To: design team
Subject: kick-off, hospital delivery robot

Hospitals want prepared infusions taken from the pharmacy to the wards without tying up nurses and porters. We will build a self-driving delivery robot with a locked store, 200 a year. The hospital runs the machines and pays for repairs, so its own technicians must be able to replace failed parts on site with hand tools.

It works among patients and visitors, in corridors and lifts, which it calls over the hospital's Wi-Fi. It may be up to 540 mm wide, 730 mm long and 1600 mm high, must turn round inside a 1.0 m circle, and may weigh 125 kg empty.

Payload is 100 kg. The store needs at least 110 litres of usable room, split so that three or more wards each open only their own delivery. The receiver's identity is checked at the robot. The store disinfects itself between rounds, and nobody may be exposed to whatever does it. All surfaces get wiped with hospital disinfectant.

Top speed is 1.2 m/s. On a level floor it must stop from that speed within 0.8 m fully loaded, even if power fails. It climbs and holds on 1 in 12 ramps and crosses 15 mm lift sills. Safety follows ISO 3691-4.

It runs an eight-hour shift and recharges within five hours at the hospitals' existing docks. These serve 48 V packs through three level contacts, one above the other: plus on top, signal, minus. They are 27 mm apart, with the middle one 101 mm above the floor.

A dead robot must not trap medicines or block a corridor. Staff must be able to open the store and wheel the robot away without power.

Aim for a build cost of about 9,000 US dollars. Processes and suppliers are open.

## Design

**What the ramp, the sill and the stop ask for**

I take 100 kg for the robot and 100 kg of payload, 1962 N in all. A 1 in 12 ramp (4.8 degrees) pulls back with 163 N, and rolling resistance at 2 % adds 39 N, so the wheels must push 202 N. Stopping from 1.2 m/s within 0.8 m takes at least 0.9 m/s², with or without power. The harder a robot this tall brakes, the nearer it comes to tipping.

**Four cells that open on the flank**

The store decides the layout. Loaded from an end, cells would run the length of the body, about 500 mm deep, too far to reach into. I load from the left flank instead: two tiers, each split in two. A cell is 407 deep, 251 wide and 360 high. Under the lamp guard 314 remain, which gives 32 litres a cell and 128 in all. Drawers would need runners for 25 kg each, which also take width from the cells. Four hinged doors need none.

The body is 456 x 626. Doors and side panels stand 11 proud of it, and a rubber bumper leads them by another 4, so the bumper and its ribbon switches meet a wall before a door does. That makes 486 x 656 overall.

**Grip that grows with the load**

Two drive wheels near mid-length let the robot turn on the spot, with four castors at the corners. Six wheels on a rigid base would lose drive at the first sill. Sprung drive wheels are the usual cure, but a spring set to carry 40 % of the empty robot gives 392 N at any payload. At friction 0.5 that is 196 N of push, less than the 202 N needed.

So each drive wheel shares a rocker with a front castor. The pivot lies 77 ahead of the axle, and the castor swivels 106 ahead of the pivot. With the mass at mid-length, the tyres bear 36 to 41 % of the weight, depending on which way the castors trail. Loaded, that is at least 700 N, or 350 N of push at friction 0.5. A 15 mm sill turns the rocker by about 5.4 degrees (15 over the 158 between contacts). With the tyre on top, the body pitches 1.2 the other way, so the rocker uses 6.6 of its 7 degrees of swing.

The rocker beam is 30 mm aluminium, milled, with one shape for both sides. It turns on a 20 mm C45 pin in two polymer bushes.

**Wheel, motor and brake in one hub**

The ramp asks 202 N x 0.07 m / 2 = 7.1 N m of each wheel. A geared motor would be cheaper, but a dead robot would have to be pushed against its gears. A direct-drive hub motor gives 8.5 N m rated up to 200 rpm, and 25.5 at peak; 1.2 m/s on a 140 mm tyre is 164 rpm.

The motor comes as a kit. We turn the rim, cover and axle, since castings would need tooling for only 400 wheels a year. The axle is 42CrMo4, clamped by flats 12 apart. A tyre load of 402 N acts 57 mm out from the clamp, and 22.9 N m on that bored section gives about 73 MPa. Fatigue must still be worked out, with the notch where the flats end, drive torque, shocks and heat treatment.

An 8 N m spring-applied brake sits on each wheel. The pair gives 16 / 0.07 = 229 N, against 163 N on the ramp.

**A steel frame under plastic skins**

The base is a 6 mm steel plate and a 6 mm aluminium plate, joined by posts. The 13 kg battery lies low between the rockers. Above the base, a slot about 43 high lets two 270-degree lidars at opposite corners see almost all round. Four 20 mm steel posts carry the cabinet across the slot.

The cabinet frame is welded from 20 x 20 x 2 S355 tube. Each tier's liner stands on the frame's rails, which take the 490 N of payload, and eight M4 screws hold it in place. The liners are folded stainless sheet with rounded corners.

The cost aim settles the skins. Injection moulds for parts this large would be spread over a few hundred pieces a year. Doors, side panels and the skirt are vacuum-formed ABS; flat skins are cut from sheet and bent hot. Two door shapes, each also used upside down, serve all four doors. Only the screen housing is injection moulded.

**Doors without outside hinges**

The doors wrap the body's corners, so a plain hinge would show and catch. Each swings 105 degrees on two 8 mm steel goosenecks that pass round the edge of the end panel. Wave springs in the hinges hold a door where it is left.

A bought solenoid lock holds each door, and its ejector kicks the door ajar. Gasket and ejector load the bolt with about 21 N. At friction 0.3 to 0.45 that takes 6 to 10 N to draw, against the solenoid's 18 N.

**Disinfecting with light**

A spray would wet the packs and need refilling, so each cell has a UV-C lamp. The lamps' current runs through all four door switches in series, so any open door puts them out even if the relay sticks. A moulded EPDM lip closes the gap round each door.

**Stopping, and a robot without power**

The stop button and the bumper open a two-channel safety relay. The motors brake at 1.5 m/s², or 0.68 down a ramp, and the spring brakes follow after 1 s. Behind a small locked hatch, one ring draws all four bolts and one handle frees both brakes, by pull cables.

**Supply and cables**

I estimate the mean draw at 145 W, or 1160 Wh in eight hours, from a 48 V, 30 Ah pack. Each wheel's cable runs through its hollow axle. One tube carries the harness up through the lidar slot, and another the brake cables down. No wire crosses a door hinge.

**Building and repairing it**

Each drive is built onto its rocker and hung under the top plate, which then closes the base. The frame goes on, then liners, jamb, locks, door frames and end panels. Door skins and side panels are bonded last, to even gaps.

For service, six screws free the deck, which comes off over the fitted screen. Four screws release a tier's two locks. The battery slides out forwards, its front lifted 3.5 mm over the bumper's edge, once both base shells, the converters and the stop are off. A drive wheel is the slow repair: the brake's 40 mm screws draw inboard, where the battery leaves only 29 mm, so the battery comes out first.

**Check against the brief**

- Size: met, 486 x 656 x 1446 of 540 x 730 x 1600, or 536 wide with the wheels moved out as below.
- Turning circle: met, 824 of 1000 mm over the bumper, or 851 once it is 536 wide.
- Empty mass: met at an estimated 100 of 125 kg; to be weighed.
- Payload: to be tested; motors and brakes have room by the sums above, the axle's fatigue is open.
- Store: met, 128 litres for the 110 needed, in four separately locked cells.
- Identity check, by card reader and face camera, and lift calls: to be tested.
- Disinfection: dose to be tested. An open door puts the lamps out, but a switch stuck closed could go unnoticed, and if the relay then sticks too, the lamps stay lit when that door alone is opened, so each door needs a second contact; light leakage is to be measured.
- Wiping: missed by the lenses, since alcohol can craze acrylic. They need another clear plastic, chosen by wiping strained samples. All other surfaces are to be tested.
- Speed: met, 164 of 200 rpm.
- Level stop: met with power, 0.48 m by motors. If power fails, the brakes alone need 1.2² / (2 x 229/200) = 0.63 m. That leaves them 0.14 s to close, so this case is to be tested.
- Ramp: met, 7.1 of 8.5 N m for climbing and 163 of 229 N for holding.
- 15 mm sill: to be tested. At friction 0.5 I expect it to creep over 6 mm but to need about 0.3 m/s for 15. The computer must therefore give it a run-up; if that fails, it needs castors larger than 75 mm.
- ISO 3691-4: to be assessed. It asks performance level d for detecting people, which the chosen lidars don't state; unless their maker can show it, rated ones must replace them.
- Shift: met at the estimated draw, 1160 of 1440 Wh; to be measured. A pack aged to 80 % falls just short, and must be replaced before. Recharge: 24 Ah at 8 A is 3 hours, or about 4 with the electronics on, of the 5 allowed; whether the docks give 8 A must be asked of the buyer.
- Dock contacts: met for height and order, 74, 101 and 128 with plus on top. The bars lie 14 behind the bumper's face, so the docks' reach must be asked too.
- Opening and wheeling without power: to be tested. The brake levers take 9.7 of the handle's 10 mm of cable travel, so a longer stroke must be worked out. The ring must draw four bolts, 24 to 40 N plus springs and cable friction. Rolling takes 39 N on the level.
- Repair with hand tools: met for everything held by screws, though slow for a drive wheel. Card reader, aerial and speaker hang on two M3 screws each, since glued ones would have to be cut off. Missed for bumper, lights and door seals, which are bonded, and must be cut off and glued anew. These must be screwed, clipped or pushed into grooves instead; where such fastenings find room beside the ribbon switches, the lenses and the cells' edges has to be worked out. Door skins are bonded too, but they stiffen the doors, so a damaged one is replaced with its whole door, by the four screws in its hinge arms; whether a spare door's gaps come out even is to be tested. Tyres and display, also bonded, are replaced with their wheel or screen.
- Build cost: not costed; parts and labour must be priced before release. Formed and bent skins, shared door shapes and bought units serve it.

Two weak spots come from the narrow, tall body. Empty, a push of about 130 N at 1.2 m may start to tip it toward the doors, an estimate to be tested. The wheels and castors must move out by 25 mm a side, to 536 overall, which adds 981 N x 0.025 / 1.2 = 20 N and leaves the rubber bumper 4 mm of tolerance. The base then stands out past the doors, so its plates, shells, bumper and cables have to be laid out anew. If that fails the test, ballast must go low in the base, at the brakes' expense: without power, 20 kg more would leave them 0.09 s to close instead of 0.14. Going down a ramp with only the front cells loaded, a full quick stop may lift the tail. There the drive boards brake more gently: 1.5 less the slope's 0.82 leaves 0.68 m/s², no worse than a quick stop on the level, whose own margin against tipping must be worked out from the measured mass centre. On the level this would need 1.06 m, so the computer sets it by the slope that the inertial sensor reads, and ends it with the ramp. If power fails on a ramp with a full load, the brakes have only 66 N to spare. The computer therefore holds the robot to 0.5 m/s on ramps, at any load: from that speed the brakes alone need about 0.4 m, and the gentler motor stop takes 0.5 / 0.68 = 0.7 s, so it is over before the spring brakes follow.

The model that follows doesn't yet have the wider base, the new lenses, the second door contacts, the brake handle's longer stroke, or the new fastenings for bumper, lights and door seals. All of them hold up its release.

design.py (build123d, millimetres) builds the pieces and their assembly, and ends with product, the parts list, where each made piece names the folder of its shop programs. Its other words: bodies: what moves as one, the first standing still; joins: how the copies of a body hold; joints: a tree, each at 0 in the pose drawn; stops: copies that meet at the end of a range; couples: gears, screws, belts and cables; followers: pushed along until they touch; rolls: how it runs on the floor; cables: drawn only; order: each copy with the way it comes from, and how far; show: about six seconds of the product at work; along: threaded on before the wire is fixed; bends: pressed aside as the other moves; carries: the load of its use; yearly: how many are made in a year; spec: the ratings, loads, sizes and flows of such a product; drives: what moves each axis; tools: tool points with their payload. Part 1 of 5:

FILE: design.py
"""Hospital medicine delivery robot: a differential-drive base under a locked, two-tier store.
X is to the right, Y forward, Z up; the doors are on the left and the charging bars at the rear."""

import functools
import math

from build123d import *


# Body
CORE_W, CORE_R = 456, 50  # rim and end panels
CORE_L = 626  # length
SKIN_T = 3
GAP, BOND = 0.3, 0.2  # round a cover that lies in another, and round a bonded lens
SEAM_Z = 746  # between the tiers
TIER = 442  # pitch of shelves, hinges and locks
PROUD = 11  # doors and side panels, over the core
DOOR_H, DOOR_GAP = 460, 3
WRAP_X, WRAP_R = 120, 40  # where they end on the end panels
EDGE_R, EDGE_W = 30, 17  # their rolled edge
DECK_Z, RIM_Z, RIM_Y = 1230, 1182, 255
DECK_T = 5  # it spans the head bay and takes a blow on the stop button
SPINE_FOOT, SPINE_TOP, SPINE_H, SPINE_R, SPINE_ROOT_R = 119, 100, 46, 25, 5
PANEL_Z, PANEL_X = 289, 172
PAN_W, PAN_R, PAN_H, PAN_EDGE, PAN_DRAFT = 454, 55, 45, 8, 3
HATCH_W, HATCH_H, HATCH_AT, KEY_LOCK_X, KEY_LOCK_HEAD = 64, 54, (25, 332), -18, 13
HATCH_PIVOT, HATCH_PIN, KEY_LOCK_D, KEY_LOCK_FLATS, KEY_LOCK_L, CAM_L, CAM_T = (21, -3), (3, 12), 10, 9, 13, 14, 1.5
BOX_RIM, BOX_WALL, BOX_DEPTH, BOX_STEP_X, MAIN_SWITCH_AT = 7, 2, 30, 3, (12, 0, -18)
RELEASE_X, RELEASE_Y, RELEASE_SIZE, RELEASE_AXIS, RELEASE_SHEATHS = -20, 12, (24, 15, 14), 9, (-3, 3, -9, 9)  # frees the doors without power
RING_Y, RING_D, RING_BORE = -2.5, 23, 18  # its finger ring
HANDLE_X, HANDLE_SIZE, HANDLE_PIVOT, HANDLE_L, HANDLE_SWING = -2.5, (10, 25, 10), (-20, 9), 33, 90  # frees the brakes without power
RELEASE_SCREWS, HANDLE_SCREWS, BOWDEN_D, BOWDEN_WIRE, BOWDEN_AXIS = ((-8, 20), (8, 20)), ((0, -23), (0, -7)), 4.5, 1.5, 4
SHELL_Z, SHELL_TOP, SHELL_R, SHELL_SEAM = 45, 207, 62, 0.5
SHELL_SCREW_Z = (80, 150)
BUMPER_Z, BUMPER_LEAD, BUMPER_R = 25, 4, 8  # it leads the doors and side panels by so much, all round
BUMPER_T, BUMPER_WALL, RIBBON_T, RIBBON_H, RIBBON_GROOVE = 12, 4, 4, 12, 15
LENS_Z, LENS_H, LENS_LEG, LENS_T = 179, 28, 52, 5
LED_W, LED_T = 10, 2
FRONT_LIGHT, TOP_LIGHT, LIGHT_W = (760, 560), (1250, 150), 16  # middle height and length
CHARGER_W, CHARGER_H, CHARGER_Z, CHARGER_R = 186, 84, 101, 8
CHARGER_T, CHARGER_FLANGE, CHARGER_FOOT_X = 20, 8, 80
BAR_L, BAR_W, BAR_PITCH, BAR_PROUD = 126, 22, 27, 1
BAR_T, BAR_R, BAR_PLAY, BAR_SCREWS, BAR_THREAD = 10, 3, 0.2, 100, 6
TERMINAL_X, SLEEVE, SPRING_WASHER = 25, (8, 4.3, 14), (7.6, 4.1, 0.9)  # the current passes from metal to metal
SCREEN_H, SCREEN_T, SCREEN_R, SCREEN_LEAN, SCREEN_FOOT, BEZEL_T = 208, 43, 10, 18, (-123, 1231), 12
SCREEN_L = 320  # 13.3 inch display
POD_L, POD_H, POD_T = 120, 18, 26
STAND_BACK, STAND_TOP = -33, 1332
STAND_W, STAND_T, STAND_EAR, STAND_SCREWS = 62, 2, (46, 48), ((-73, -49), 38)
SCREEN_EDGE, SCREEN_LIP, SCREEN_RIB, GLASS_T, DRAFT = 5, 2, 1.8, 3, 1
FACE_CAMERA, FACE_CAMERA_Y = (30, 9, 8), SCREEN_H + 8
VESA, VESA_Y, INSERT, INSERT_BOSS = (75, 35), 88, (5, 8), (10, 9)  # VESA MIS-C with M4 inserts
STOP_AT, BUTTON_AT, STOP_HOLE, BUTTON_HOLE = (-142, 195), (-146, -278), 16, 30

# Chassis
PLATE_Z, PLATE_T, TOP_Z, TOP_T, PLATE_GAP = 34, 6, 198, 6, 0.5
POST_W, POST_T, POST_Y = 25, 20, 140
SPACER_D, SPACER_AT = 16, ((68, -281), (108, 297))  # the battery slides out between the front pair
CASTOR_X, CASTOR_Y, CASTOR_H, CASTOR_D, CASTOR_W, CASTOR_TRAIL = 157, (-236, 218), 100, 75, 25, 25
CASTOR_PLATE, CASTOR_HOLES, CASTOR_T, CASTOR_ROOM, CASTOR_SPACER_D = (77, 67), (61.5, 51.5), 2.5, 66, 14
COLUMN_D, COLUMN_X, COLUMN_Y = 20, 155, 150  # in the quarter that neither lidar scans
COVER_SCREW_AT = (100, 120)
RISER_AT, RISER_D, RISER_WALL, REAR_RISER_D = (80, 282), 32, 1.5, 16
LIDAR_AT, LIDAR_W, LIDAR_FOOT, LIDAR_D, LIDAR_H, LIDAR_HOLES = (174, -254), 60, 9, 50, 40, 44
LIDAR_PLUG_X, LIDAR_PLUG_Z, LIDAR_LEAD, LIDAR_LEAD_D = 5, 15, 44, 18
BATTERY_W, BATTERY_L, BATTERY_H, BATTERY_Y = 150, 350, 140, 10
STRAP_T, STRAP_W, STRAP_Y, STRAP_FOOT, STRAP_SCREW_X, TRAY_LIP = 1.5, 30, 120, 96, 88, 25
PAD_SIZE, PAD_X, PAD_FITTED, BATTERY_STOP_T = (25, 30, 5), 55, 3.5, 1
EAR_T = 3  # feet of the bought electrical units
CONTACTORS, CONTACTOR_HOLES = ((-125, -112), (-172, -112)), 54
RELAY_AT, RELAY_HOLES = (150, -112), 80
RESISTOR_AT, RESISTOR_HOLES = (150, -85), 64  # under the top plate, which cools them
CONVERTER_AT, CONVERTER_HOLES = (34, 232), 78
IMU_HOLES = 44
SONAR_X, SONAR_Z, SONAR_D = 75, 125, 16
DROP_AT, DROP_D = ((94, -282), (86, 292)), 12  # sensors that look at the floor beyond the castors
SPLASH_L, SPLASH_H, SPLASH_FOOT, SPLASH_T, SPLASH_SCREWS = 104, 70, 13, 1, (40, 7)
SPLASH_AT = ((86, -219, 90), (142, -165, 0), (170, -60, 180))  # beside and before the rear castor, and behind the tyre; each with its turn
BOARD_T, BOARD_LIFT, BOARD_EDGE = 1.6, 8, 5
POWER_BOARD, POWER_AT = (144, 96), (0, -221)
LOCK_BOARD, LOCK_AT = (110, 150), (32, -150)
RIBBON_HOLES, RIBBON_LEAD_X, RIBBON_LEAD_Z = ((-45, -284), (78, 272)), 45, 30
TERMINAL_T, TERMINAL_L, TERMINAL_D = 0.8, 18.3, 4.9

# Sockets, from the boards' middles and the bought units' origins
POWER_SOCKETS = {
    "left drive": (-48, 38), "battery data": (-28, 39), "battery": (14, 39), "right drive": (48, 38),
    "left brake": (-66, 26), "inertial sensor": (-3, 26), "right brake": (66, 26),
    "left resistor": (-54.4, 13), "contactors": (14, 15), "right resistor": (41.6, 13), "24 V": (-40, 2), "12 V": (56, 2),
    "front lidar": (-66, -4), "charge out": (-14, -8), "left sonar": (-66, -18), "front left drop": (-66, -32), "trunk": (18, -20),
    "safety relay": (45, -30), "right sonar": (66, -18), "front right drop": (66, -32),
    "rear left drop": (-53, -42), "left lights": (-36, -42), "charge in": (-14, -41), "brake handle": (2, -42), "right lights": (20, -42),
    "rear lidar": (37, -42), "rear right drop": (53, -42),
}
LOCK_SOCKETS = {
    "top lights": (-44, 42), "computer": (-22, 60), "fan": (3, 62), "front lights": (18, 42), "trunk": (31, 60), "start": (-47, -8), "display": (-44, 28),
    **{name: (-42 + 12 * k, -50 - 12 * (k % 2)) for k, name in enumerate(("lock 1", "lock 2", "lamp 2", "lamp 1", "lock 3", "lock 4", "lamp 4", "lamp 3"))},
}
PLUG_H, BOARD_PLUG_H = 6, 7
BATTERY_PLUG_X, BATTERY_DATA_X, BATTERY_PLUG_Z = 14, -34, 115
RELAY_PLUGS = [(x, y) for y in (-12, 12) for x in (-22, 0, 22)]
COIL_PLUG_X, POLE_Y, RESISTOR_PLUG_X, CONVERTER_PLUG_Y, BRAKE_PLUG_Z = 13, 10, 20, -24, 5.5
COMPUTER_PLUGS = {
    "front lidar": (14, 27), "rear lidar": (29, 27), "depth camera": (-4, 27), "speaker": (-29, 27), "aerial": (-18, 37), "supply": (-16, 36),
    "reader": (-29, 27), "display": (-50, 28),
}

# Drive module, along the axle from the tyre's middle outward
TRACK, TYRE_D, TYRE_W, TYRE_R = 382, 140, 46, 6
RIM_D, RIM_BORE, RIM_FLOOR, RIM_LEDGE = 122, 108, 12, 9
RIB_T, RIB_COUNT, POCKET_R, POCKET_DEPTH, COIL_RELIEF = 6, 6, (20, 49), 7, (31, 2)  # the relief leaves 2.5 over the coils
MAGNET_BORE, MAGNET_W, MAGNET_T, MAGNETS = 98, 26, 2, 28  # the rest of the ring is their back iron
STATOR_D, STATOR_W, STATOR_BORE, TEETH, STATOR_HUB, SERVO_PCD = 97, 25, 64, 24, -1, 32
COVER_T, COVER_PILOT, COVER_PCD, COVER_SCREWS, COVER_THREAD, GASKET_T = 4, 2, 115, 6, 9, 0.5
BOSS_D, BOSS_FLATS, BOSS_FLAT_L = 42, 38, 7
INNER_BEARING, OUTER_BEARING, SEAL = (17, 35, 10), (15, 28, 7), (17, 30, 7)  # 6003, 6902, DIN 3760
AXLE_D, AXLE_FLATS, AXLE_BORE, COLLAR_D, AXLE_SLOT = 17, 12, 7.5, 21, (-20, -4)
KEY_W, KEY_L, KEY_DEPTH = 5, 12, 3  # DIN 6885 A
SHAFT_FIT, SEAT_FIT, SHAFT_EASE, BEARING_FLOAT = 0.01, 0.02, 0.04, 0.2  # k5, N7, where a bearing only passes, and the rim bearing's end play
BRAKE_D, BRAKE_SCREWS = 90, 74
LEVER_R, LEVER_Z, LEVER_T, LEVER_SWING, LEVER_LUG_Y = 62, 11, 3, 9, 30  # the brake's hand release
CLAMP_T, CLAMP_L, CLAMP_GAP, CLAMP_SCREWS, CLAMP_THREAD = 12, 48, 0.5, (15, 32), 15

# Rocker: a drive wheel and a front castor share one pivot, so the tyres bear 40 % of the weight at any payload.
# The body stands rigidly on the two pivots and the rear castors. The pivots lie high and far forward,
# so that braking doesn't tip it even with only the front cells loaded.
AXLE_Y, ROCKER_Y, ROCKER_Z, ROCKER_SWING = 35, 112, 155, 7
CARRIER_X, CARRIER_T, CARRIER_R, CARRIER_TAIL, CARRIER_NOSE, AXLE_PLAY = 119, 30, 10, 47, (115, 205), 0.2  # the nose from the axle
CARRIER_BOSS = (16, 70, 20)  # half its top and half its foot; its top lies so far over the pivot, and the stop faces so far under it
ROCKER_PIN_D, ROCKER_PIN_HEAD, ROCKER_PIN_FIT, ROCKER_PLAY, END_PLAY, END_WASHER = 20, (25, 3), 0.05, 0.02, 0.2, (28, 9, 3)
ROCKER_BUSH, HINGE_BUSH = (20, 23, 21.5, 30, 1.5), (6, 8, 4, 12, 1)  # bore, outside, length, flange and its thickness
HANGER_L, HANGER_W, HANGER_FOOT, HANGER_SCREWS, HANGER_PIN = 60, 40, 19, (44, 22), (5, 16, 11)  # the dowel stands so deep in the hanger
HANGER_PIN_HOLE = 5.1  # in the top plate; the play takes up the error in the two dowels' distance
BRACKET_T, BRACKET_IN, BRACKET_SCREWS = 12, 4, (15, 24)
BUFFER_REACH, BUFFER_D, BUFFER_T = 95, 20, 8

# Cabinet
TUBE, TUBE_WALL, TUBE_R = 20, 2, 2
LINER_X, LINER_Y, SHIM_T, SHIM_W = 204, 252.5, 1.5, 16  # outer faces; shims fill the play that the welded liner needs in the welded frame
RIVET_NUT_D, RIVET_NUT_L, RIVET_NUT_HEAD, RIVET_NUT_THREAD = 6, 7.7, 0.5, 4.5  # M4, as set
CLINCH_HOLE = {3: 4.2, 4: 5.4}
PAN_SCREW_Y, PAN_POST_L, PANEL_SCREW_X, DECK_SCREW_Y = 215, 40, 158, (-200, 0, 200)
LINER_T, LINER_R, SHELF_T, SHELF_H, BAY_H, LINER_SCREWS, DIVIDER_LIP = 1, 5, 1.5, 31, 360, 145, 15
JAMB_T, JAMB_LIP, JAMB_Z, JAMB_SCREWS = 2, (20, 16), (297, 1205), 125
CELL_Y, CELL_R, DOOR_CLEAR = (28, 238), 8, 6
SEAL_FOOT, SEAL_LIP, SEAL_LEAN, SEAL_H = (4, 3), 1.5, 55, 6.8  # the lip leans so far that it slides; it presses the door with under 8 N in all
DOOR_PAN_T, DOOR_PAN_H, DOOR_PAN_Y, DOOR_PAN_LIP, DOOR_LIP_END = 2, 390, (14, 252), 11, 185
STILE_D, STILE_THREAD = 14, 13
PIVOT, DOOR_SWING, PIN_D, PIN_FIT = (-96, -298), 105, 6, 0.03
ARM_T, ARM_W, NECK_R, NECK_END, ARM_BAND, ARM_SCREW_Y, DOOR_SCREW_X = 8, 16, (32.5, 42.5), 208, 11, (-230, -200), -224
EYE_D, SPOKE_TAPER = 15, 12  # the eye turns clear of the block's floor; the spoke widens to its stop face so far from the pivot
HINGE_POST_X, HINGE_POST_W, HINGE_POST_T = -56, 20, 8
BLOCK_H, BLOCK_T, BLOCK_NOSE, BLOCK_WEB, BLOCK_SLOT, BLOCK_SCREWS, BLOCK_BORE = 30, 30, 16, 3.5, 12, 16, (10, 10)
HINGE_WASHER = (11, 6.5, BLOCK_SLOT - ARM_T - 2 * HINGE_BUSH[4])  # a wave spring, as fitted: the two of a door hold it with about 0.3 N m
STRIKER_Y, STRIKER_T, STRIKER_W, STRIKER_REACH, STRIKER_SCREWS, STRIKER_SET, OVERTRAVEL = -70, 3, 12, 22, 26, 1.5, 2
BOLT_X, BOLT_W, BOLT_STROKE, EJECTOR_Y, EJECTOR_STROKE, LOCK_SCREW_Y, LOCK_MOUTH = 11.5, 8, 10, -3.5, 6, (22, 48), (-20, 8)
LOCK_SIZE, LOCK_MID, LOCK_PLATE, LOCK_PLATE_SCREWS = (42, 86, 22), 17, (224, 24, 3), (-105, 105)
LOCK_EAR_W, LOCK_EAR_RIM = 30, 8
LAMP_Y, LAMP_L, LAMP_HOLES, LAMP_LEAD_X, GROMMET_D, GUARD_W, GUARD_H = 133, 236, 266, 90, 10, 40, 44
BOSS_AT, PANEL_BOSS_D, BOSS_PILOT = ((50, -105), (210, 105)), 20, (2.8, 15)  # side panel bosses, from each bay's middle
RAIL_RIB_X, RAIL_RIB_L, POST_RIB_L = 106, 896, 340  # ribs behind the end panels, clear of the cable clips and hinge blocks
BEARER_T, BEARER_W, TRAY_T, DECK_LIFT, DECK_NUT_X = 1, 28, 3, 4, 209  # the deck lifts so far, then comes off along the screen
COMPUTER_AT, COMPUTER_HOLES = (30, 150), (80, 136)
FAN_AT, FAN_W, FAN_T, FAN_HOLES, FAN_BORE, FAN_GUARD_T = (40, 0), 60, 15, 50, 57, 1.5
CAMERA_Z, CAMERA_SIZE, CAMERA_SCREWS = 1120, (80, 24, 24), 45
CAMERA_TILT, CAMERA_WINDOW = 30, (88, 31, -2.5)  # it looks down, and sees the floor from 0.7 m on; the window's middle lies lower
SPEAKER_Z, SPEAKER_D, VENT_X = 1195, 50, 68
READER_AT, AERIAL_AT = (-168, -90), (-40, 245)
SPEAKER_HOLES, READER_HOLES, AERIAL_HOLES, UNIT_THREAD = 58, ((0, -26), (0, 26)), ((-33, 0), (33, 0)), 3.5  # M3, so that each can be replaced

# Metric threads: pitch and clearance hole
PITCH = {3: 0.5, 4: 0.7, 5: 0.8, 6: 1, 8: 1.25}
CLEAR = {3: 3.4, 4: 4.5, 5: 5.5, 6: 6.6, 8: 9}
M6_DEPTH, M8_DEPTH, COUNTERSINK, HEAD_WAY = 16, 21, {3: 6.8, 6: 13.5}, 14  # the last takes the head of an M8

# Sizes that follow from these
HALF_W, HALF_L = CORE_W / 2, CORE_L / 2
INNER_X, INNER_Y = HALF_W - SKIN_T, HALF_L - SKIN_T
FLOOR_Z, ROOF_Z = PLATE_Z + PLATE_T, TOP_Z + TOP_T
POST_X, POST_L = INNER_X - POST_W / 2, TOP_Z - FLOOR_Z
AXLE_Z = TYRE_D / 2
CARRIER_Z = AXLE_Z - AXLE_FLATS / 2 + CLAMP_GAP
BUSH_X = CARRIER_X + CARRIER_T / 2 + ROCKER_BUSH[4]  # the hanger's inner face
HANGER_X, ROCKER_PIN_L = BUSH_X + HANGER_L / 2, CARRIER_T + HANGER_L + 2 * ROCKER_BUSH[4] + END_PLAY
RIBBON_Y = HALF_L + PROUD + BUMPER_LEAD - BUMPER_T + BUMPER_WALL  # the ribbon switch's back
SWING = math.radians(ROCKER_SWING)
BUFFER_Z = round(ROCKER_Z - CARRIER_BOSS[2] / math.cos(SWING) + (BUFFER_REACH + BUFFER_D / 2) * math.tan(SWING), 1)
WELL_SHIFT = round((ROCKER_Z - PLATE_Z) * math.sin(SWING))  # how far the rocker's wheels move along the base plate
BRACKET_X = CARRIER_X - CASTOR_X  # the carrier's middle, from the front castor's
AXLE_END, AXLE_STEP = CARRIER_X - CARRIER_T / 2 - TRACK / 2, CARRIER_X + CARRIER_T / 2 - TRACK / 2
COVER_IN = -TYRE_W / 2 + COVER_PILOT
COVER_FACE = -TYRE_W / 2 - GASKET_T
BOSS_END = COVER_IN - INNER_BEARING[2] - SEAL[2] - 1
KEY_Z = STATOR_HUB + 0.3 + KEY_L / 2
FRAME_X, FRAME_Y = LINER_X - RIVET_NUT_HEAD, LINER_Y + SHIM_T + RIVET_NUT_HEAD + TUBE  # outer faces; jamb and shims lie on the nuts' heads
RAIL_X, RAIL_Y = FRAME_X - TUBE / 2, FRAME_Y - TUBE / 2
RING_Z = (SEAM_Z - TIER, SEAM_Z, SEAM_Z + TIER)
FRAME_Z, FRAME_H = RING_Z[0] - TUBE / 2, 2 * TIER + TUBE
PAN_Z, TRAY_Z = FRAME_Z - RIVET_NUT_HEAD - PAN_POST_L - SKIN_T, FRAME_Z + FRAME_H + RIVET_NUT_HEAD + TRAY_T
TIER_Z = (SEAM_Z - TIER / 2, SEAM_Z + TIER / 2)  # middle of each bay
LINER_FOOT = TUBE / 2 - TIER / 2  # this and the next three from the bay's middle
SHELF_Z = LINER_FOOT + SHELF_H
CEILING_Z = SHELF_Z + BAY_H
LOCK_Z = (DOOR_PAN_H + STRIKER_T) / 2
JAMB_X = -LINER_X - JAMB_T
DOOR_FACE, DOOR_BACK = JAMB_X - DOOR_CLEAR, -(HALF_W + PROUD - SKIN_T)
CELL_W, CELL_H, CELL_MID = CELL_Y[1] - CELL_Y[0], BAY_H - 2, (sum(CELL_Y) / 2, SHELF_Z + BAY_H / 2 - 1)
ARM_Z = [z + side * (DOOR_PAN_H + ARM_T) / 2 for z in TIER_Z for side in (-1, 1)]
BLOCK_Z = [z - ARM_T / 2 - HINGE_BUSH[4] + BLOCK_SLOT / 2 for z in ARM_Z]  # a bush's flange lies under the arm
BLOCK_OUT = -ARM_W / 2 - BLOCK_WEB  # this and the next two from the pivot
BLOCK_SEAT, BLOCK_SCREW_X = -(FRAME_Y + HINGE_POST_T) - PIVOT[1], HINGE_POST_X - PIVOT[0]
REAR_RISER_AT = (HATCH_AT[0] + HANDLE_X, BOX_DEPTH - BOWDEN_AXIS - INNER_Y - 2)  # under the brake handle
CAMERA = Pos(0, 0, -CAMERA_SIZE[1] / 2 * math.sin(math.radians(CAMERA_TILT))) * Rot(CAMERA_TILT, 0, 0)  # from the panel's face, which its top edge meets
LEAN = math.radians(SCREEN_LEAN)
SCREEN = Plane((SCREEN_FOOT[0], 0, SCREEN_FOOT[1]), x_dir=(0, -1, 0), z_dir=(-math.cos(LEAN), 0, math.sin(LEAN)))

UP, DOWN, LEFT, RIGHT, FORE, AFT = (0, 0, 1), (0, 0, -1), (-1, 0, 0), (1, 0, 0), (0, 1, 0), (0, -1, 0)
ON = (Align.CENTER, Align.CENTER, Align.MIN)
UNDER = (Align.CENTER, Align.CENTER, Align.MAX)
BOTH = (-1, 1)


def at(point, way=UP):
    """A place whose Z axis points that way."""
    return Location(Plane(tuple(point), z_dir=way))


def standing(points, z, way=UP):
    return [at((x, y, z), way) for x, y in points]


def corners(x, y):
    return [(i * x, j * y) for j in BOTH for i in BOTH]


def around(centre, offsets):
    return [(centre[0] + x, centre[1] + y) for x, y in offsets]


def board_holes(size):
    return corners(size[0] / 2 - BOARD_EDGE, size[1] / 2 - BOARD_EDGE)


def screen_back_x(z):
    return SCREEN_FOOT[0] + SCREEN_T / math.cos(LEAN) + (z - SCREEN_FOOT[1]) * math.tan(LEAN)


# Hole patterns
POSTS = corners(POST_X, POST_Y)
SPACERS = [(side * x, y) for x, y in SPACER_AT for side in BOTH]
CASTORS = [(side * CASTOR_X, y) for y in CASTOR_Y for side in BOTH]
CASTOR_PATTERN = corners(CASTOR_HOLES[0] / 2, CASTOR_HOLES[1] / 2)
CASTOR_SPACERS = [p for castor in CASTORS[:2] for p in around(castor, CASTOR_PATTERN)]
HANGERS = [(side * HANGER_X, ROCKER_Y) for side in (1, -1)]
HANGER_PATTERN, HANGER_DOWELS = corners(HANGER_SCREWS[0] / 2, HANGER_SCREWS[1] / 2), [(side * HANGER_SCREWS[0] / 2, 0) for side in BOTH]
HANGER_HOLES, HANGER_PINS = ([p for hanger in HANGERS for p in around(hanger, pattern)] for pattern in (HANGER_PATTERN, HANGER_DOWELS))
BRACKET_HOLES = around((BRACKET_X, 0), corners(BRACKET_SCREWS[0] / 2, BRACKET_SCREWS[1] / 2))
STOP_POSTS = [(side * CARRIER_X, ROCKER_Y + end * BUFFER_REACH) for side in (1, -1) for end in BOTH]
COLUMNS = corners(COLUMN_X, COLUMN_Y)
RISERS = ((RISER_AT, RISER_D), (REAR_RISER_AT, REAR_RISER_D))
LIDARS = [Rot(0, 0, turn) * Pos(*LIDAR_AT) * Rot(0, 0, 45) for turn in (0, 180)]
LIDAR_SCREWS = [tuple((lidar * Pos(*p)).position)[:2] for lidar in LIDARS for p in corners(LIDAR_HOLES / 2, LIDAR_HOLES / 2)[:2]]  # beside the castors
LIDAR_LEADS = [tuple((lidar * Pos(0, LIDAR_LEAD)).position)[:2] for lidar in LIDARS]
RESISTORS = [(side * RESISTOR_AT[0], RESISTOR_AT[1]) for side in BOTH]
RESISTOR_SCREWS = [(x + side * RESISTOR_HOLES / 2, y) for x, y in RESISTORS for side in BOTH]
DROP_SENSORS = [(side * x, y) for x, y in DROP_AT for side in BOTH]
SPLASH_GUARDS = [Pos(side * x, y) * Rot(0, 0, side * turn) for x, y, turn in SPLASH_AT for side in BOTH]
SPLASH_HOLES = [tuple((guard * Pos(side * SPLASH_SCREWS[0], SPLASH_SCREWS[1])).position)[:2] for guard in SPLASH_GUARDS for side in BOTH]
CONVERTERS = [(side * CONVERTER_AT[0], CONVERTER_AT[1]) for side in BOTH]
CONVERTER_SCREWS = [(x, y + end * CONVERTER_HOLES / 2) for x, y in CONVERTERS for end in BOTH]
UNIT_SCREWS = [
    *[(x, y + end * CONTACTOR_HOLES / 2) for x, y in CONTACTORS for end in BOTH],
    *[(RELAY_AT[0] + side * RELAY_HOLES / 2, RELAY_AT[1]) for side in BOTH],
]
STRAP_SCREWS = corners(STRAP_SCREW_X, STRAP_Y)  # from the battery's middle
DECK_NUTS = [(side * DECK_NUT_X, y) for side in (1, -1) for y in DECK_SCREW_Y]
DECK_UNIT_SEATS = [*standing(around(READER_AT, READER_HOLES), DECK_Z), *standing(around(AERIAL_AT, AERIAL_HOLES), DECK_Z + SPINE_H)]
BOX_SCREWS = [*around((RELEASE_X, 0), RELEASE_SCREWS), *around((HANDLE_X, 0), HANDLE_SCREWS)]
CHARGER_FEET = [(side * CHARGER_FOOT_X, CHARGER_T - HALF_L - 5.5) for side in BOTH]
BAR_Z = [CHARGER_Z + k * BAR_PITCH for k in (-1, 0, 1)]
STAND_FEET = [(x, end * STAND_SCREWS[1]) for x in STAND_SCREWS[0] for end in BOTH]
COMPUTER_FEET = around(COMPUTER_AT, corners(COMPUTER_HOLES[0] / 2, COMPUTER_HOLES[1] / 2))
FAN_SCREWS = around(FAN_AT, corners(FAN_HOLES / 2, FAN_HOLES / 2))
TRAY_NUTS = {4: [*STAND_FEET, *COMPUTER_FEET, *FAN_SCREWS], 3: around(LOCK_AT, board_holes(LOCK_BOARD))}
VESA_HOLES = around((0, VESA_Y), corners(VESA[0] / 2, VESA[1] / 2))
PANEL_BOSSES = [(end * y, mid + z) for end in BOTH for mid in TIER_Z for y, z in BOSS_AT]


def bent(points, t, r):
    """Section of a sheet t thick whose middle runs through the points; r is the inside radius, or one for each bend."""
    points = [Vector(p) for p in points]
    radii = r if isinstance(r, tuple) else (r,) * (len(points) - 2)
    ways = [(b - a).normalized() for a, b in zip(points, points[1:])]
    normals = [Vector(-way.Y, way.X) for way in ways]
    mitres = [normals[0], *[(a + b) / (1 + a.dot(b)) for a, b in zip(normals, normals[1:])], normals[-1]]
    faces = {side: [p + m * side * t / 2 for p, m in zip(points, mitres)] for side in BOTH}
    with BuildSketch() as section:
        Polygon(*faces[-1], *faces[1][::-1], align=None)
        for k, radius in enumerate(radii):
            inside = 1 if ways[k].cross(ways[k + 1]).Z > 0 else -1
            for side in BOTH:
                fillet(section.vertices().sort_by_distance(faces[side][k + 1])[0], radius if side == inside else radius + t)
    return section.sketch


def turned(profile):
    """A round body from its half section of (radius, z) points."""
    with BuildPart() as body:
        with BuildSketch(Plane.XZ):
            Polygon(*profile, align=None)
        revolve(axis=Axis.Z)
    return body.part


@functools.cache
def tapped(d, depth):
    """A blind tapped hole along -Z, drilled three pitches deeper than its thread."""
    with BuildPart() as hole:
        Cylinder(d / 2, depth, align=UNDER)
        Cylinder(round(d - PITCH[d], 1) / 2, depth + 3 * PITCH[d], align=UNDER)
    return hole.part


# ---------------------------------------------------------------- skin


@functools.cache
def cowl(inset):
    """The rear left quarter of the raised side, with its rolled edges; z = 0 is the seam between the tiers."""
    past = EDGE_R - EDGE_W - inset
    x, y = -(HALF_W + PROUD - inset), -(HALF_L + PROUD - inset)
    with BuildPart() as body:
        with Locations((x, y, 0)):
            Box(past - WRAP_X - x, CORE_R - y, 2 * (DOOR_H + past), align=(Align.MIN, Align.MIN, Align.CENTER))
        fillet(body.edges().filter_by(Axis.Z).group_by(Axis.X)[0].sort_by(Axis.Y)[0], CORE_R + PROUD - inset)
        fillet(body.edges().filter_by(Axis.Y).group_by(Axis.X)[-1], WRAP_R + past)
        fillet(body.edges().filter_by(Axis.Z).group_by(Axis.Y)[0].sort_by(Axis.X)[-1], EDGE_R - inset)
    return body.part


def side_skin(z0, z1, seam):
    """The part of that quarter between two heights, trimmed at its edges."""
    with BuildPart() as skin:
        add(cowl(0))
        add(cowl(SKIN_T), mode=Mode.SUBTRACT)
        with BuildSketch(Plane.XZ.offset(seam)):
            with Locations((-WRAP_X, 0)):
                RectangleRounded(CORE_W, 2 * DOOR_H, WRAP_R, align=(Align.MAX, Align.CENTER))
            with Locations((0, z0)):
                Rectangle(2 * CORE_W, z1 - z0, align=(Align.CENTER, Align.MIN), mode=Mode.INTERSECT)
        extrude(amount=CORE_L, mode=Mode.INTERSECT)
    return skin.part


def make_door_skin_a():
    """Upper rear door; turned over, the lower front one."""
    return side_skin(DOOR_GAP / 2, DOOR_H, DOOR_GAP / 2)


def make_door_skin_b():
    """Lower rear door; turned over, the upper front one."""
    return side_skin(-DOOR_H, -DOOR_GAP / 2, DOOR_GAP / 2)


def make_side_panel():
    return side_skin(-DOOR_H, DOOR_H, SHELL_SEAM)  # seam between the two halves


def end_panel():
    """A flat centre with the spine's gable, and two ears that carry the rim round the corners; z = 0 is the floor."""
    x, y = HALF_W - SKIN_T / 2, -HALF_L + SKIN_T / 2
    half = [(PANEL_X, PANEL_Z), (PANEL_X, RIM_Z), (HALF_W + 1, RIM_Z), (HALF_W + 1, DECK_Z), (SPINE_FOOT, DECK_Z), (SPINE_TOP, DECK_Z + SPINE_H)]
    with BuildPart() as panel:
        extrude(bent([(-x, -RIM_Y), (-x, y), (x, y), (x, -RIM_Y)], SKIN_T, CORE_R - SKIN_T), amount=DECK_Z + 2 * SPINE_H, dir=UP)
        with BuildSketch(Plane.XZ) as outline:
            Polygon(*half, *[(-u, v) for u, v in half[::-1]], align=None)
            fillet(outline.vertices().group_by(Axis.Y)[-1], SPINE_R)
            fillet([v for v in outline.vertices() if round(abs(v.X)) in (PANEL_X, SPINE_FOOT)], SPINE_ROOT_R)
        extrude(amount=CORE_L, mode=Mode.INTERSECT)
        with BuildSketch(Plane.XZ.offset(INNER_Y)):
            with Locations([(side * PANEL_SCREW_X, z) for side in BOTH for z in RING_Z]):  # under the wraps
                Circle(CLEAR[4] / 2)
        extrude(amount=SKIN_T, mode=Mode.SUBTRACT)
    return panel.part


def arm_notches(side):
    """Where the hinge arms pass an end panel, under the doors' edges."""
    with BuildSketch(Plane.XZ.offset(INNER_Y)) as notches:
        with Locations([(side * (WRAP_X + DOOR_GAP + CORE_R), z) for z in ARM_Z]):
            RectangleRounded(2 * CORE_R, ARM_T + 4, 1.5)
    return notches.sketch


def make_rear_panel():
    with BuildPart() as panel:
        add(end_panel())
        extrude(arm_notches(-1), amount=SKIN_T, mode=Mode.SUBTRACT)
        with BuildSketch(Plane.XZ.offset(INNER_Y)):
            with Locations(HATCH_AT):
                RectangleRounded(HATCH_W + 2, HATCH_H + 2, 4)
        extrude(amount=SKIN_T, mode=Mode.SUBTRACT)
    return panel.part


def make_front_panel():
    with BuildPart() as panel:
        add(end_panel())
        extrude(arm_notches(1), amount=SKIN_T, mode=Mode.SUBTRACT)
        with BuildSketch(Plane.XZ.offset(INNER_Y)):
            with Locations((0, FRONT_LIGHT[0])):
                SlotOverall(FRONT_LIGHT[1] + 2 * BOND, LIGHT_W + 2 * BOND, rotation=90)
            with Locations((0, TOP_LIGHT[0])):
                SlotOverall(TOP_LIGHT[1] + 2 * BOND, LIGHT_W + 2 * BOND)
            with Locations((0, CAMERA_Z + CAMERA_WINDOW[2])):  # depth camera
                SlotOverall(*CAMERA_WINDOW[:2])
            with Locations((0, SPEAKER_Z)):  # speaker grille and air outlets
                with GridLocations(VENT_X, 7, 3, 4):
                    SlotOverall(32, 3)
            with Locations([(side * SPEAKER_HOLES / 2, SPEAKER_Z) for side in BOTH]):
                Circle(CLEAR[3] / 2)
        extrude(amount=SKIN_T, mode=Mode.SUBTRACT)
    return panel.part


def panel_rib(length, depth):
    """A strip that is bonded on edge behind an end panel, and passes a push on it to the frame. Origin: the middle of the bonded edge."""
    with BuildPart() as rib:
        with BuildSketch():
            Rectangle(length, depth, align=(Align.CENTER, Align.MIN))
        extrude(amount=SKIN_T / 2, both=True)
    return rib.part


def make_rail_rib():
    """Bears on the three end rails."""
    return panel_rib(RAIL_RIB_L, INNER_Y - FRAME_Y)


def make_post_rib():
    """Bears on the hinge post, between a door's hinges."""
    return panel_rib(POST_RIB_L, INNER_Y - FRAME_Y - HINGE_POST_T)


def make_hatch():
    """Swings on a knuckle behind its right side, so that its tail goes into the box."""
    x, z = HATCH_PIVOT
    with BuildPart() as hatch:
        with BuildSketch():
            RectangleRounded(HATCH_W, HATCH_H, 3)
        extrude(amount=SKIN_T)
        chamfer(hatch.edges().group_by(Axis.Z)[-1], 1)
        with BuildSketch():  # its flats keep the lock from turning
            with Locations((KEY_LOCK_X, 0)):
                Circle((KEY_LOCK_D + GAP) / 2)
                Rectangle(2 * KEY_LOCK_D, KEY_LOCK_FLATS + GAP, mode=Mode.INTERSECT)
        extrude(amount=SKIN_T, mode=Mode.SUBTRACT)
        with BuildSketch(Plane.XZ):
            with Locations(HATCH_PIVOT):
                Circle(-z)
                Rectangle(-2 * z, -z, align=(Align.CENTER, Align.MIN))
        extrude(amount=HATCH_H / 2, both=True)
        with Locations([at((x, end * HATCH_H / 2, z), (0, end, 0)) for end in BOTH]):
            Hole(HATCH_PIN[0] / 2 + 0.15, HATCH_PIN[1] / 2)
    return hatch.part


def make_switch_box():
    """Behind the hatch, with a deep bay for the two hand releases. A rib stops the open hatch, and the lock's cam hooks under a lip."""
    width, height, stop = HATCH_W + 4, HATCH_H + 2 * GAP, HATCH_PIVOT[0] - HATCH_PIVOT[1]
    floor, end = MAIN_SWITCH_AT[2], HANDLE_PIVOT[0] - 7
    section = [(-width / 2, 0), (-width / 2, -BOX_DEPTH), (BOX_STEP_X, -BOX_DEPTH), (BOX_STEP_X, floor), (width / 2, floor), (width / 2, 0)]
    with BuildPart() as box:
        with BuildSketch():
            RectangleRounded(width + 2 * BOX_RIM, HATCH_H + 2 * BOX_RIM, 6)
        extrude(amount=2 * HATCH_PIVOT[1])
        for grow, mode in ((BOX_WALL, Mode.ADD), (0, Mode.SUBTRACT)):
            with BuildSketch(Plane.XZ):
                Polygon(*[(x + math.copysign(grow, x), z and z - grow) for x, z in section], align=None)
            extrude(amount=height / 2 + grow, both=True, mode=mode)
        with Locations((-width / 2, 0)):
            Box(6, 20, KEY_LOCK_L - SKIN_T - GAP, align=(Align.MIN, Align.CENTER, Align.MAX))
        with Locations((stop - BOX_WALL / 2, 0, floor)):
            Box(BOX_WALL, height, 7, align=ON)
        with Locations(at((HATCH_PIVOT[0], 0, HATCH_PIVOT[1]), FORE)):
            Hole(HATCH_PIN[0] / 2 + 0.05)
        with Locations(MAIN_SWITCH_AT):
            Box(13.1, 19.4, 2 * BOX_WALL, mode=Mode.SUBTRACT)  # rocker switch
        with Locations([(x, y, -BOX_DEPTH) for x, y in BOX_SCREWS]):
            Hole(CLEAR[3] / 2, BOX_WALL)
        with Locations((RELEASE_X, height / 2, RELEASE_AXIS - BOX_DEPTH)):  # ways out for the pull cables
            Box(RELEASE_SIZE[0] - 1, 2 * BOX_WALL, 5, mode=Mode.SUBTRACT)
        with Locations((HANDLE_X, end, -BOX_DEPTH)):
            Box(HANDLE_SIZE[0] + 1, 4 * BOX_WALL, HANDLE_SIZE[2] + 2, align=ON, mode=Mode.SUBTRACT)
    return box.part


def deck_blank():
    z, top = DECK_Z - DECK_T / 2, DECK_Z + SPINE_H - DECK_T / 2
    shift = DECK_T / 2 * math.tan(math.atan2(SPINE_H, SPINE_FOOT - SPINE_TOP) / 2)
    half = [(HALF_W, z), (SPINE_FOOT - shift, z), (SPINE_TOP - shift, top)]
    section = bent([*half, *[(-u, v) for u, v in half[::-1]]], DECK_T, (SPINE_ROOT_R, SPINE_R - DECK_T, SPINE_R - DECK_T, SPINE_ROOT_R))
    with BuildPart() as deck:
        extrude(Plane.XZ * section, amount=HALF_L, both=True)
        with BuildSketch():
            RectangleRounded(2 * (INNER_X - GAP), 2 * (INNER_Y - GAP), CORE_R - SKIN_T - GAP)
            with Locations(STOP_AT):
                Circle(STOP_HOLE / 2 + 0.2, mode=Mode.SUBTRACT)
            with Locations(BUTTON_AT):
                Circle(BUTTON_HOLE / 2 + 0.2, mode=Mode.SUBTRACT)
        extrude(amount=DECK_Z + 2 * SPINE_H, mode=Mode.INTERSECT)
    return deck.part


def deck_window():
    """Round the screen, the stand's ears with their screws, and the stand; it passes them when the deck is lifted."""
    left, back = SCREEN_FOOT[0] - 2, screen_back_x(DECK_Z + SPINE_H + DECK_LIFT)
    with BuildSketch() as window:
        with Locations((left, 0)):
            for right, length in ((back, SCREEN_L), (back + STAND_T + 3, 2 * STAND_EAR[0]), (STAND_BACK, STAND_W)):
                RectangleRounded(right + 1.5 - left, length + 4, 5.5, align=(Align.MIN, Align.CENTER))
    return window.sketch


def make_deck():
    with BuildPart() as deck:
        add(deck_blank())
        extrude(deck_window(), amount=DECK_Z + 2 * SPINE_H, mode=Mode.SUBTRACT)
        with Locations([*standing(DECK_NUTS, DECK_Z), *DECK_UNIT_SEATS]):  # flush black screws free it for service, and hold card reader and aerial
            CounterSinkHole(CLEAR[3] / 2, COUNTERSINK[3] / 2, 2 * DECK_T, counter_sink_angle=90)
    return deck.part


def make_rim_strip():
    """Origin: the middle of the screw row, on the inner face."""
    with BuildPart() as strip:
        with BuildSketch():
            with Locations((0, RIM_Z - RING_Z[2])):
                Rectangle(2 * (RIM_Y - GAP), DECK_Z - RIM_Z, align=(Align.CENTER, Align.MIN))
            with Locations([(y, 0) for y in DECK_SCREW_Y]):
                Circle(CLEAR[4] / 2, mode=Mode.SUBTRACT)
        extrude(amount=SKIN_T)
    return strip.part


def make_deck_bearer():
    """An angle that carries the deck's edge and backs the rim strip."""
    x, z = -BEARER_T / 2, DECK_Z - DECK_T - BEARER_T / 2 - RING_Z[2]
    with BuildPart() as bearer:
        extrude(Plane.XZ * bent([(x, RIM_Z - RING_Z[2]), (x, z), (-BEARER_W, z)], BEARER_T, BEARER_T), amount=RIM_Y - 5, both=True)
        with Locations([at((0, y, 0), RIGHT) for y in DECK_SCREW_Y]):
            Hole(CLEAR[4] / 2, 2 * BEARER_T)
        with Locations([(DECK_NUT_X - INNER_X, y, z) for y in DECK_SCREW_Y]):
            Hole(CLINCH_HOLE[3] / 2, BEARER_T)
    return bearer.part


def pan_body(inset, height):
    """The cabinet pan's drafted body, inset from its outer face; z = 0 is its underside."""
    lean = math.tan(math.radians(PAN_DRAFT))
    with BuildPart() as body:
        for z in (inset, height):
            less = inset + (PAN_H - z) * lean
            with BuildSketch(Plane.XY.offset(z)):
                RectangleRounded(PAN_W - 2 * less, 2 * (INNER_Y - GAP - less), PAN_R - less)
        loft(ruled=True)
        fillet(body.edges().group_by(Axis.Z)[0], PAN_EDGE - inset)
    return body.part


def pan_openings():
    """For the posts, the risers and the cooling air."""
    with BuildSketch() as openings:
        with Locations(COLUMNS):
            Circle(COLUMN_D / 2 + 1)
        for centre, d in RISERS:
            with Locations(centre):
                Circle(d / 2 + 0.5)
        with GridLocations(20, 0, 5, 1):
            SlotOverall(120, 9, rotation=90)
    return openings.sketch


def make_cabinet_pan():
    """The skirt under the doors, and the roof of the lidar slot."""
    with BuildPart() as pan:
        add(pan_body(0, PAN_H))
        add(pan_body(SKIN_T, PAN_H + 1), mode=Mode.SUBTRACT)
        extrude(pan_openings(), amount=SKIN_T + 1, mode=Mode.SUBTRACT)
        with Locations(corners(RAIL_X, PAN_SCREW_Y)):
            Hole(CLEAR[4] / 2, SKIN_T + 1)
    return pan.part


@functools.cache
def lens_window(grow):
    """A round-ended band round the rear right corner, about that corner's centre."""
    with BuildPart() as window:
        for plane, side, mode in ((Plane.XZ, 1, Mode.ADD), (Plane.YZ, -1, Mode.INTERSECT)):
            with BuildSketch(plane):
                with Locations((side * LENS_LEG, 0)):
                    SlotOverall(4 * LENS_LEG + 2 * grow, LENS_H + 2 * grow)
            extrude(amount=2 * LENS_LEG, both=True, mode=mode)
    return window.part


LENSES = [Pos(i * (HALF_W - SHELL_R), j * (HALF_L - SHELL_R), LENS_Z) * Rot(0, 0, turn) for i, j, turn in ((-1, -1, -90), (1, -1, 0), (-1, 1, 180), (1, 1, 90))]


def base_shell():
    x, y = HALF_W - SKIN_T / 2, -HALF_L + SKIN_T / 2
    section = bent([(-x, -SHELL_SEAM), (-x, y), (x, y), (x, -SHELL_SEAM)], SKIN_T, SHELL_R - SKIN_T)  # seams at the sides
    with BuildPart() as shell:
        extrude(Pos(0, 0, SHELL_Z) * section, amount=SHELL_TOP - SHELL_Z, dir=UP)
        with Locations(LENSES[:2]):
            add(lens_window(BOND), mode=Mode.SUBTRACT)
        with Locations([at((side * HALF_W, -POST_Y, z), (side, 0, 0)) for side in BOTH for z in SHELL_SCREW_Z]):
            Hole(CLEAR[4] / 2, 2 * SKIN_T)
    return shell.part


def make_rear_shell():
    with BuildPart() as shell:
        add(base_shell())
        with BuildSketch(Plane.XZ.offset(INNER_Y)):
            with Locations((0, CHARGER_Z)):
                RectangleRounded(CHARGER_W + 2 * GAP, CHARGER_H + 2 * GAP, CHARGER_R + GAP)
        extrude(amount=SKIN_T, mode=Mode.SUBTRACT)
    return shell.part


def make_front_shell():
    with BuildPart() as shell:
        add(base_shell())
        with Locations([at((side * SONAR_X, -HALF_L, SONAR_Z), AFT) for side in BOTH]):
            Hole(SONAR_D / 2 + 0.2, 2 * SKIN_T)
    return shell.part


def make_corner_lens():
    r = SHELL_R - SKIN_T / 2
    with BuildPart() as lens:
        extrude(bent([(-2 * LENS_LEG, -r), (r, -r), (r, 2 * LENS_LEG)], LENS_T, r - LENS_T / 2), amount=LENS_H, both=True)
        add(lens_window(0), mode=Mode.INTERSECT)
    return lens.part


def light_lens(length):
    with BuildPart() as lens:
        with BuildSketch():
            SlotOverall(length, LIGHT_W)
        extrude(amount=LENS_T)
    return lens.part


def make_front_lens():
    return light_lens(FRONT_LIGHT[1])


def make_top_lens():
    return light_lens(TOP_LIGHT[1])


def base_outline(grow):
    """The base shell's plan, grown outward."""
    with BuildSketch() as plan:
        RectangleRounded(CORE_W + 2 * grow, CORE_L + 2 * grow, SHELL_R + grow)
    return plan.sketch


def bumper_outline(inset):
    """It follows the doors and side panels, so that it is what meets a wall or a door frame."""
    out = PROUD + BUMPER_LEAD - inset
    with BuildSketch() as plan:
        RectangleRounded(CORE_W + 2 * out, CORE_L + 2 * out, CORE_R + out)
    return plan.sketch


def ribbon_groove():
    with BuildSketch() as groove:
        add(bumper_outline(BUMPER_T - BUMPER_WALL - RIBBON_T))
        add(bumper_outline(BUMPER_T - BUMPER_WALL), mode=Mode.SUBTRACT)
    return groove.sketch


def make_bumper():
    """Half of the ring. Its flange lies between base plate and shell, and the plate's edge backs the ribbon switch in its groove; z = 0 is its underside."""
    with BuildPart() as bumper:
        extrude(bumper_outline(0), amount=SHELL_Z - BUMPER_Z)
        fillet(bumper.edges().group_by(Axis.Z)[-1], BUMPER_R)
        fillet(bumper.edges().group_by(Axis.Z)[0], BUMPER_WALL / 2)
        extrude(bumper_outline(BUMPER_T), amount=FLOOR_Z - BUMPER_Z, mode=Mode.SUBTRACT)
        extrude(base_outline(GAP - SKIN_T), amount=SHELL_Z - BUMPER_Z, mode=Mode.SUBTRACT)
        extrude(ribbon_groove(), amount=RIBBON_GROOVE, mode=Mode.SUBTRACT)
        with Locations((-RIBBON_LEAD_X, -RIBBON_Y, 0)):  # way for the switch's lead
            Box(6, BUMPER_WALL, PLATE_Z - BUMPER_Z - 1, align=(Align.CENTER, Align.MIN, Align.MIN), mode=Mode.SUBTRACT)
        split(bisect_by=Plane.XZ.offset(SHELL_SEAM))
    return bumper.part

def make_slot_cover():
    with BuildPart() as cover:
        extrude(base_outline(-SKIN_T - GAP), amount=SKIN_T)
        with BuildSketch():
            with Locations(LIDARS):
                RectangleRounded(LIDAR_W + 2, LIDAR_W + 2, 5)
            with Locations(COLUMNS):
                Circle(COLUMN_D / 2 + 0.5)
            for centre, d in RISERS:
                with Locations(centre):
                    Circle(d / 2 + 0.5)
            with Locations(LIDAR_LEADS):
                Circle(LIDAR_LEAD_D / 2)
            with Locations(corners(*COVER_SCREW_AT)):
                Circle(CLEAR[4] / 2)
        extrude(amount=SKIN_T, mode=Mode.SUBTRACT)
    return cover.part


def make_charging_block():
    """Origin: the middle of its face, which looks along +Z."""
    low, high = FLOOR_Z - CHARGER_Z, CHARGER_H / 2 + CHARGER_FLANGE
    bars = [(0, z - CHARGER_Z) for z in BAR_Z]
    with BuildPart() as block:
        with Locations((0, low, -SKIN_T)):
            Box(CHARGER_W + 2 * CHARGER_FLANGE, high - low, CHARGER_T - SKIN_T, align=(Align.CENTER, Align.MIN, Align.MAX))
        with BuildSketch():
            RectangleRounded(CHARGER_W, CHARGER_H, CHARGER_R)
        extrude(amount=-SKIN_T)
        with BuildSketch():
            with Locations(bars):
                RectangleRounded(BAR_L + 2 * BAR_PLAY, BAR_W + 2 * BAR_PLAY, BAR_R + BAR_PLAY)
        extrude(amount=BAR_PROUD - BAR_T, mode=Mode.SUBTRACT)
        with Locations(bars):
            with GridLocations(BAR_SCREWS, 0, 2, 1):
                Hole(CLEAR[4] / 2)
            with Locations((TERMINAL_X, 0)):
                Hole(SLEEVE[0] / 2 + 0.25)
        with Locations([at((x, low, -HALF_L - y), AFT) for x, y in CHARGER_FEET]):
            add(tapped(5, 16), mode=Mode.SUBTRACT)
    return block.part


def make_charging_bar():
    with BuildPart() as bar:
        with BuildSketch():
            RectangleRounded(BAR_L, BAR_W, BAR_R)
        extrude(amount=BAR_T)
        with Locations([at((x, 0, 0), DOWN) for x in (-BAR_SCREWS / 2, TERMINAL_X, BAR_SCREWS / 2)]):
            add(tapped(4, BAR_THREAD), mode=Mode.SUBTRACT)
    return bar.part


def screen_outline(inset):
    """The screen's face; its origin is the middle of the lower edge."""
    with BuildSketch() as face:
        with Locations((0, SCREEN_H / 2)):
            RectangleRounded(SCREEN_L - 2 * inset, SCREEN_H - 2 * inset, max(SCREEN_R - inset, 2))
    return face.sketch


SCREEN_LEAD = (-95, 24)  # where the display's cable leaves the shell


def pod_outline(inset):
    """The camera pod on the screen's top edge, run on down into the screen."""
    with BuildSketch() as pod:
        with Locations((0, SCREEN_H)):
            Trapezoid(POD_L, POD_H, 50, align=(Align.CENTER, Align.MIN))
            Rectangle(POD_L, POD_H, align=(Align.CENTER, Align.MAX))
        fillet(pod.vertices().group_by(Axis.Y)[-1], 8)
        if inset:
            offset(amount=-inset, kind=Kind.INTERSECTION)
    return pod.sketch


def housing(inset, depth, pod_depth, edge=0):
    """Screen and pod from the joint between bezel and shell, drafted; positive depths go toward the glass."""
    with BuildPart() as body:
        extrude(Pos(0, 0, -BEZEL_T) * screen_outline(inset), amount=abs(depth), dir=(0, 0, depth), taper=DRAFT)
        if edge:
            fillet(body.edges().group_by(Axis.Z)[0], edge)
        extrude(Pos(0, 0, -BEZEL_T) * pod_outline(inset), amount=abs(pod_depth), dir=(0, 0, pod_depth), taper=DRAFT)
    return body.part


def rib_section():
    """Drafted, with rounded roots that run into the wall under it."""
    with BuildSketch() as rib:
        Trapezoid(SCREEN_RIB, 8, 90 - DRAFT, align=(Align.CENTER, Align.MIN))
        Rectangle(3 * SCREEN_RIB, 0.2, align=(Align.CENTER, Align.MAX))
        fillet(rib.vertices().sort_by_distance((0, 0))[:2], SKIN_T / 3)
    return rib.sketch


def insert_holes():
    """Drafted about the size that the inserts ask for."""
    with BuildPart() as holes:
        with Locations([(x, y, -SCREEN_T) for x, y in VESA_HOLES]):
            Cone(INSERT[0] / 2 + 0.05, INSERT[0] / 2 - 0.05, INSERT[1] + 2, align=ON)
    return holes.part


def make_screen_shell():
    floor = SKIN_T - SCREEN_T
    with BuildPart() as shell:
        add(housing(0, BEZEL_T - SCREEN_T, BEZEL_T - POD_T, SCREEN_EDGE))
        add(housing(SKIN_T, BEZEL_T + SKIN_T - SCREEN_T, BEZEL_T + SKIN_T - POD_T, SCREEN_EDGE - SKIN_T), mode=Mode.SUBTRACT)
        add(housing(SKIN_T / 2, -SCREEN_LIP - 0.8, -SCREEN_LIP - 0.8, 0.7), mode=Mode.SUBTRACT)  # rebate for the bezel's lip
        for side in BOTH:
            extrude(Pos(side * VESA[0] / 2, SCREEN_H / 2, floor) * (Plane.XZ * rib_section()), amount=(SCREEN_H - SKIN_T) / 2, both=True)
            extrude(Pos(0, VESA_Y + side * VESA[1] / 2, floor) * (Plane.YZ * rib_section()), amount=(SCREEN_L - SKIN_T) / 2, both=True)
        with Locations([(x, y, floor) for x, y in VESA_HOLES]):  # bosses for the inserts
            Cone(INSERT_BOSS[0] / 2 + 0.2, INSERT_BOSS[0] / 2, INSERT_BOSS[1], align=ON)
        add(insert_holes(), mode=Mode.SUBTRACT)
        with Locations((*SCREEN_LEAD, -SCREEN_T)):
            Hole(8, SKIN_T + 1)
    return shell.part


def make_screen_bezel():
    with BuildPart() as bezel:
        add(housing(0, BEZEL_T, BEZEL_T))
        add(housing(SKIN_T / 2 + BOND, -SCREEN_LIP, -SCREEN_LIP))
        for depth in (BEZEL_T - SKIN_T, -SCREEN_LIP):
            add(housing(SKIN_T, depth, depth), mode=Mode.SUBTRACT)
        extrude(Pos(0, 0, -GLASS_T) * screen_outline(1), amount=-2.5)  # ledge under the cover glass
        extrude(screen_outline(SKIN_T), amount=-GLASS_T, mode=Mode.SUBTRACT)
        extrude(screen_outline(8), amount=-BEZEL_T, mode=Mode.SUBTRACT)
        ledge = bezel.faces().filter_by(Plane.XY).filter_by_position(Axis.Z, -GLASS_T - 3, -GLASS_T - 2)[0]
        fillet([edge for edge in ledge.outer_wire().edges() if edge.center().Y < SCREEN_H - SCREEN_R], SKIN_T / 3)
        with Locations((0, FACE_CAMERA_Y, 0)):
            Box(FACE_CAMERA[0] + 0.2, FACE_CAMERA[1] + 0.2, SKIN_T, align=UNDER, mode=Mode.SUBTRACT)
    return bezel.part


def make_screen_stand():
    """A folded channel with two ears for the screen, two feet and a lip that closes its top; origin: the robot's."""
    t, zone = STAND_T, 2 * STAND_T
    x, y, low, ear = STAND_BACK - t / 2, (STAND_W - t) / 2, TRAY_Z + zone, -SCREEN_T - t / 2
    cheek = [(STAND_BACK - zone, low), (STAND_BACK - zone, STAND_TOP), *[(screen_back_x(z) + zone / math.cos(LEAN), z) for z in (STAND_TOP, low)]]
    with BuildPart() as stand:
        extrude(Pos(0, 0, low) * bent([(x - zone, -y), (x, -y), (x, y), (x - zone, y)], t, t), amount=STAND_TOP - low, dir=UP)
        with Locations((x, 0, STAND_TOP)):
            Box(t, STAND_W - 2 * zone, zone + 1, align=UNDER, mode=Mode.SUBTRACT)
        extrude(
            Plane.XZ * bent([(x, STAND_TOP - 2 * zone), (x, STAND_TOP - t / 2), (screen_back_x(STAND_TOP) + 0.5, STAND_TOP - t / 2)], t, t),
            amount=STAND_W / 2 - zone - t, both=True,
        )
        for side in BOTH:
            with BuildSketch(Plane.XZ.offset(side * y)):
                Polygon(*cheek, align=None)
            extrude(amount=t / 2, both=True)
            section = bent([(side * y, ear - zone), (side * y, ear), (side * STAND_EAR[0], ear)], t, t)
            extrude(SCREEN.location * Plane.XZ.offset(-VESA_Y).location * section, amount=STAND_EAR[1] / 2, both=True)
            section = bent([(side * y, low + 1), (side * y, TRAY_Z + t / 2), (side * (STAND_SCREWS[1] + 8), TRAY_Z + t / 2)], t, t)
            extrude(Plane.YZ.offset(sum(STAND_SCREWS[0]) / 2) * section, amount=20, both=True)
        with Locations([SCREEN.location * Pos(u, v, ear) for u, v in VESA_HOLES]):
            Hole(CLEAR[4] / 2, t)
        with Locations(standing(STAND_FEET, TRAY_Z)):
            Hole(CLEAR[4] / 2, 2 * t)
    return stand.part


# ---------------------------------------------------------------- chassis


def make_base_plate():
    """Hangs on the posts, and carries the battery from end to end."""
    wheel_x = TRACK / 2 + BOSS_END + 6
    with BuildPart() as plate:
        with BuildSketch() as plan:
            add(bumper_outline(BUMPER_T))
            with BuildSketch(mode=Mode.PRIVATE) as well:  # for tyre, brake and axle clamp
                for start, width in ((wheel_x, TYRE_D - 6), (CARRIER_X + CARRIER_T / 2 - 2, BRAKE_D), (CARRIER_X - CARRIER_T / 2 - 3, CLAMP_L)):
                    with Locations((start, 0)):
                        Rectangle((TRACK + TYRE_W) / 2 + 3 - start, width + 2 * WELL_SHIFT, align=(Align.MIN, Align.CENTER))
                fillet(well.vertices(), 4)
            with Locations((0, AXLE_Y)):
                with PolarLocations(0, 2):
                    add(well.sketch, mode=Mode.SUBTRACT)
            with Locations(CASTORS[:2]):
                Circle(CASTOR_ROOM, mode=Mode.SUBTRACT)
            with Locations(CASTORS[2:]):
                SlotCenterToCenter(2 * WELL_SHIFT, 2 * CASTOR_ROOM, rotation=90, mode=Mode.SUBTRACT)
            for d, places in (
                (CLEAR[6], [*POSTS, *SPACERS]),
                (CLEAR[5], CHARGER_FEET),
                (GROMMET_D, RIBBON_HOLES),
                (DROP_D + 0.4, DROP_SENSORS),
                (4, [*around((0, BATTERY_Y), STRAP_SCREWS), *UNIT_SCREWS, *CONVERTER_SCREWS, *SPLASH_HOLES]),  # this and the next are tapped
                (3, around(POWER_AT, board_holes(POWER_BOARD))),
            ):
                with Locations(*places):
                    Circle(d / 2, mode=Mode.SUBTRACT)
        extrude(plan.sketch, amount=PLATE_T)
    return plate.part


TOP_SCREWS = [*POSTS, *SPACERS, *CASTOR_SPACERS, *STOP_POSTS, *HANGER_HOLES]
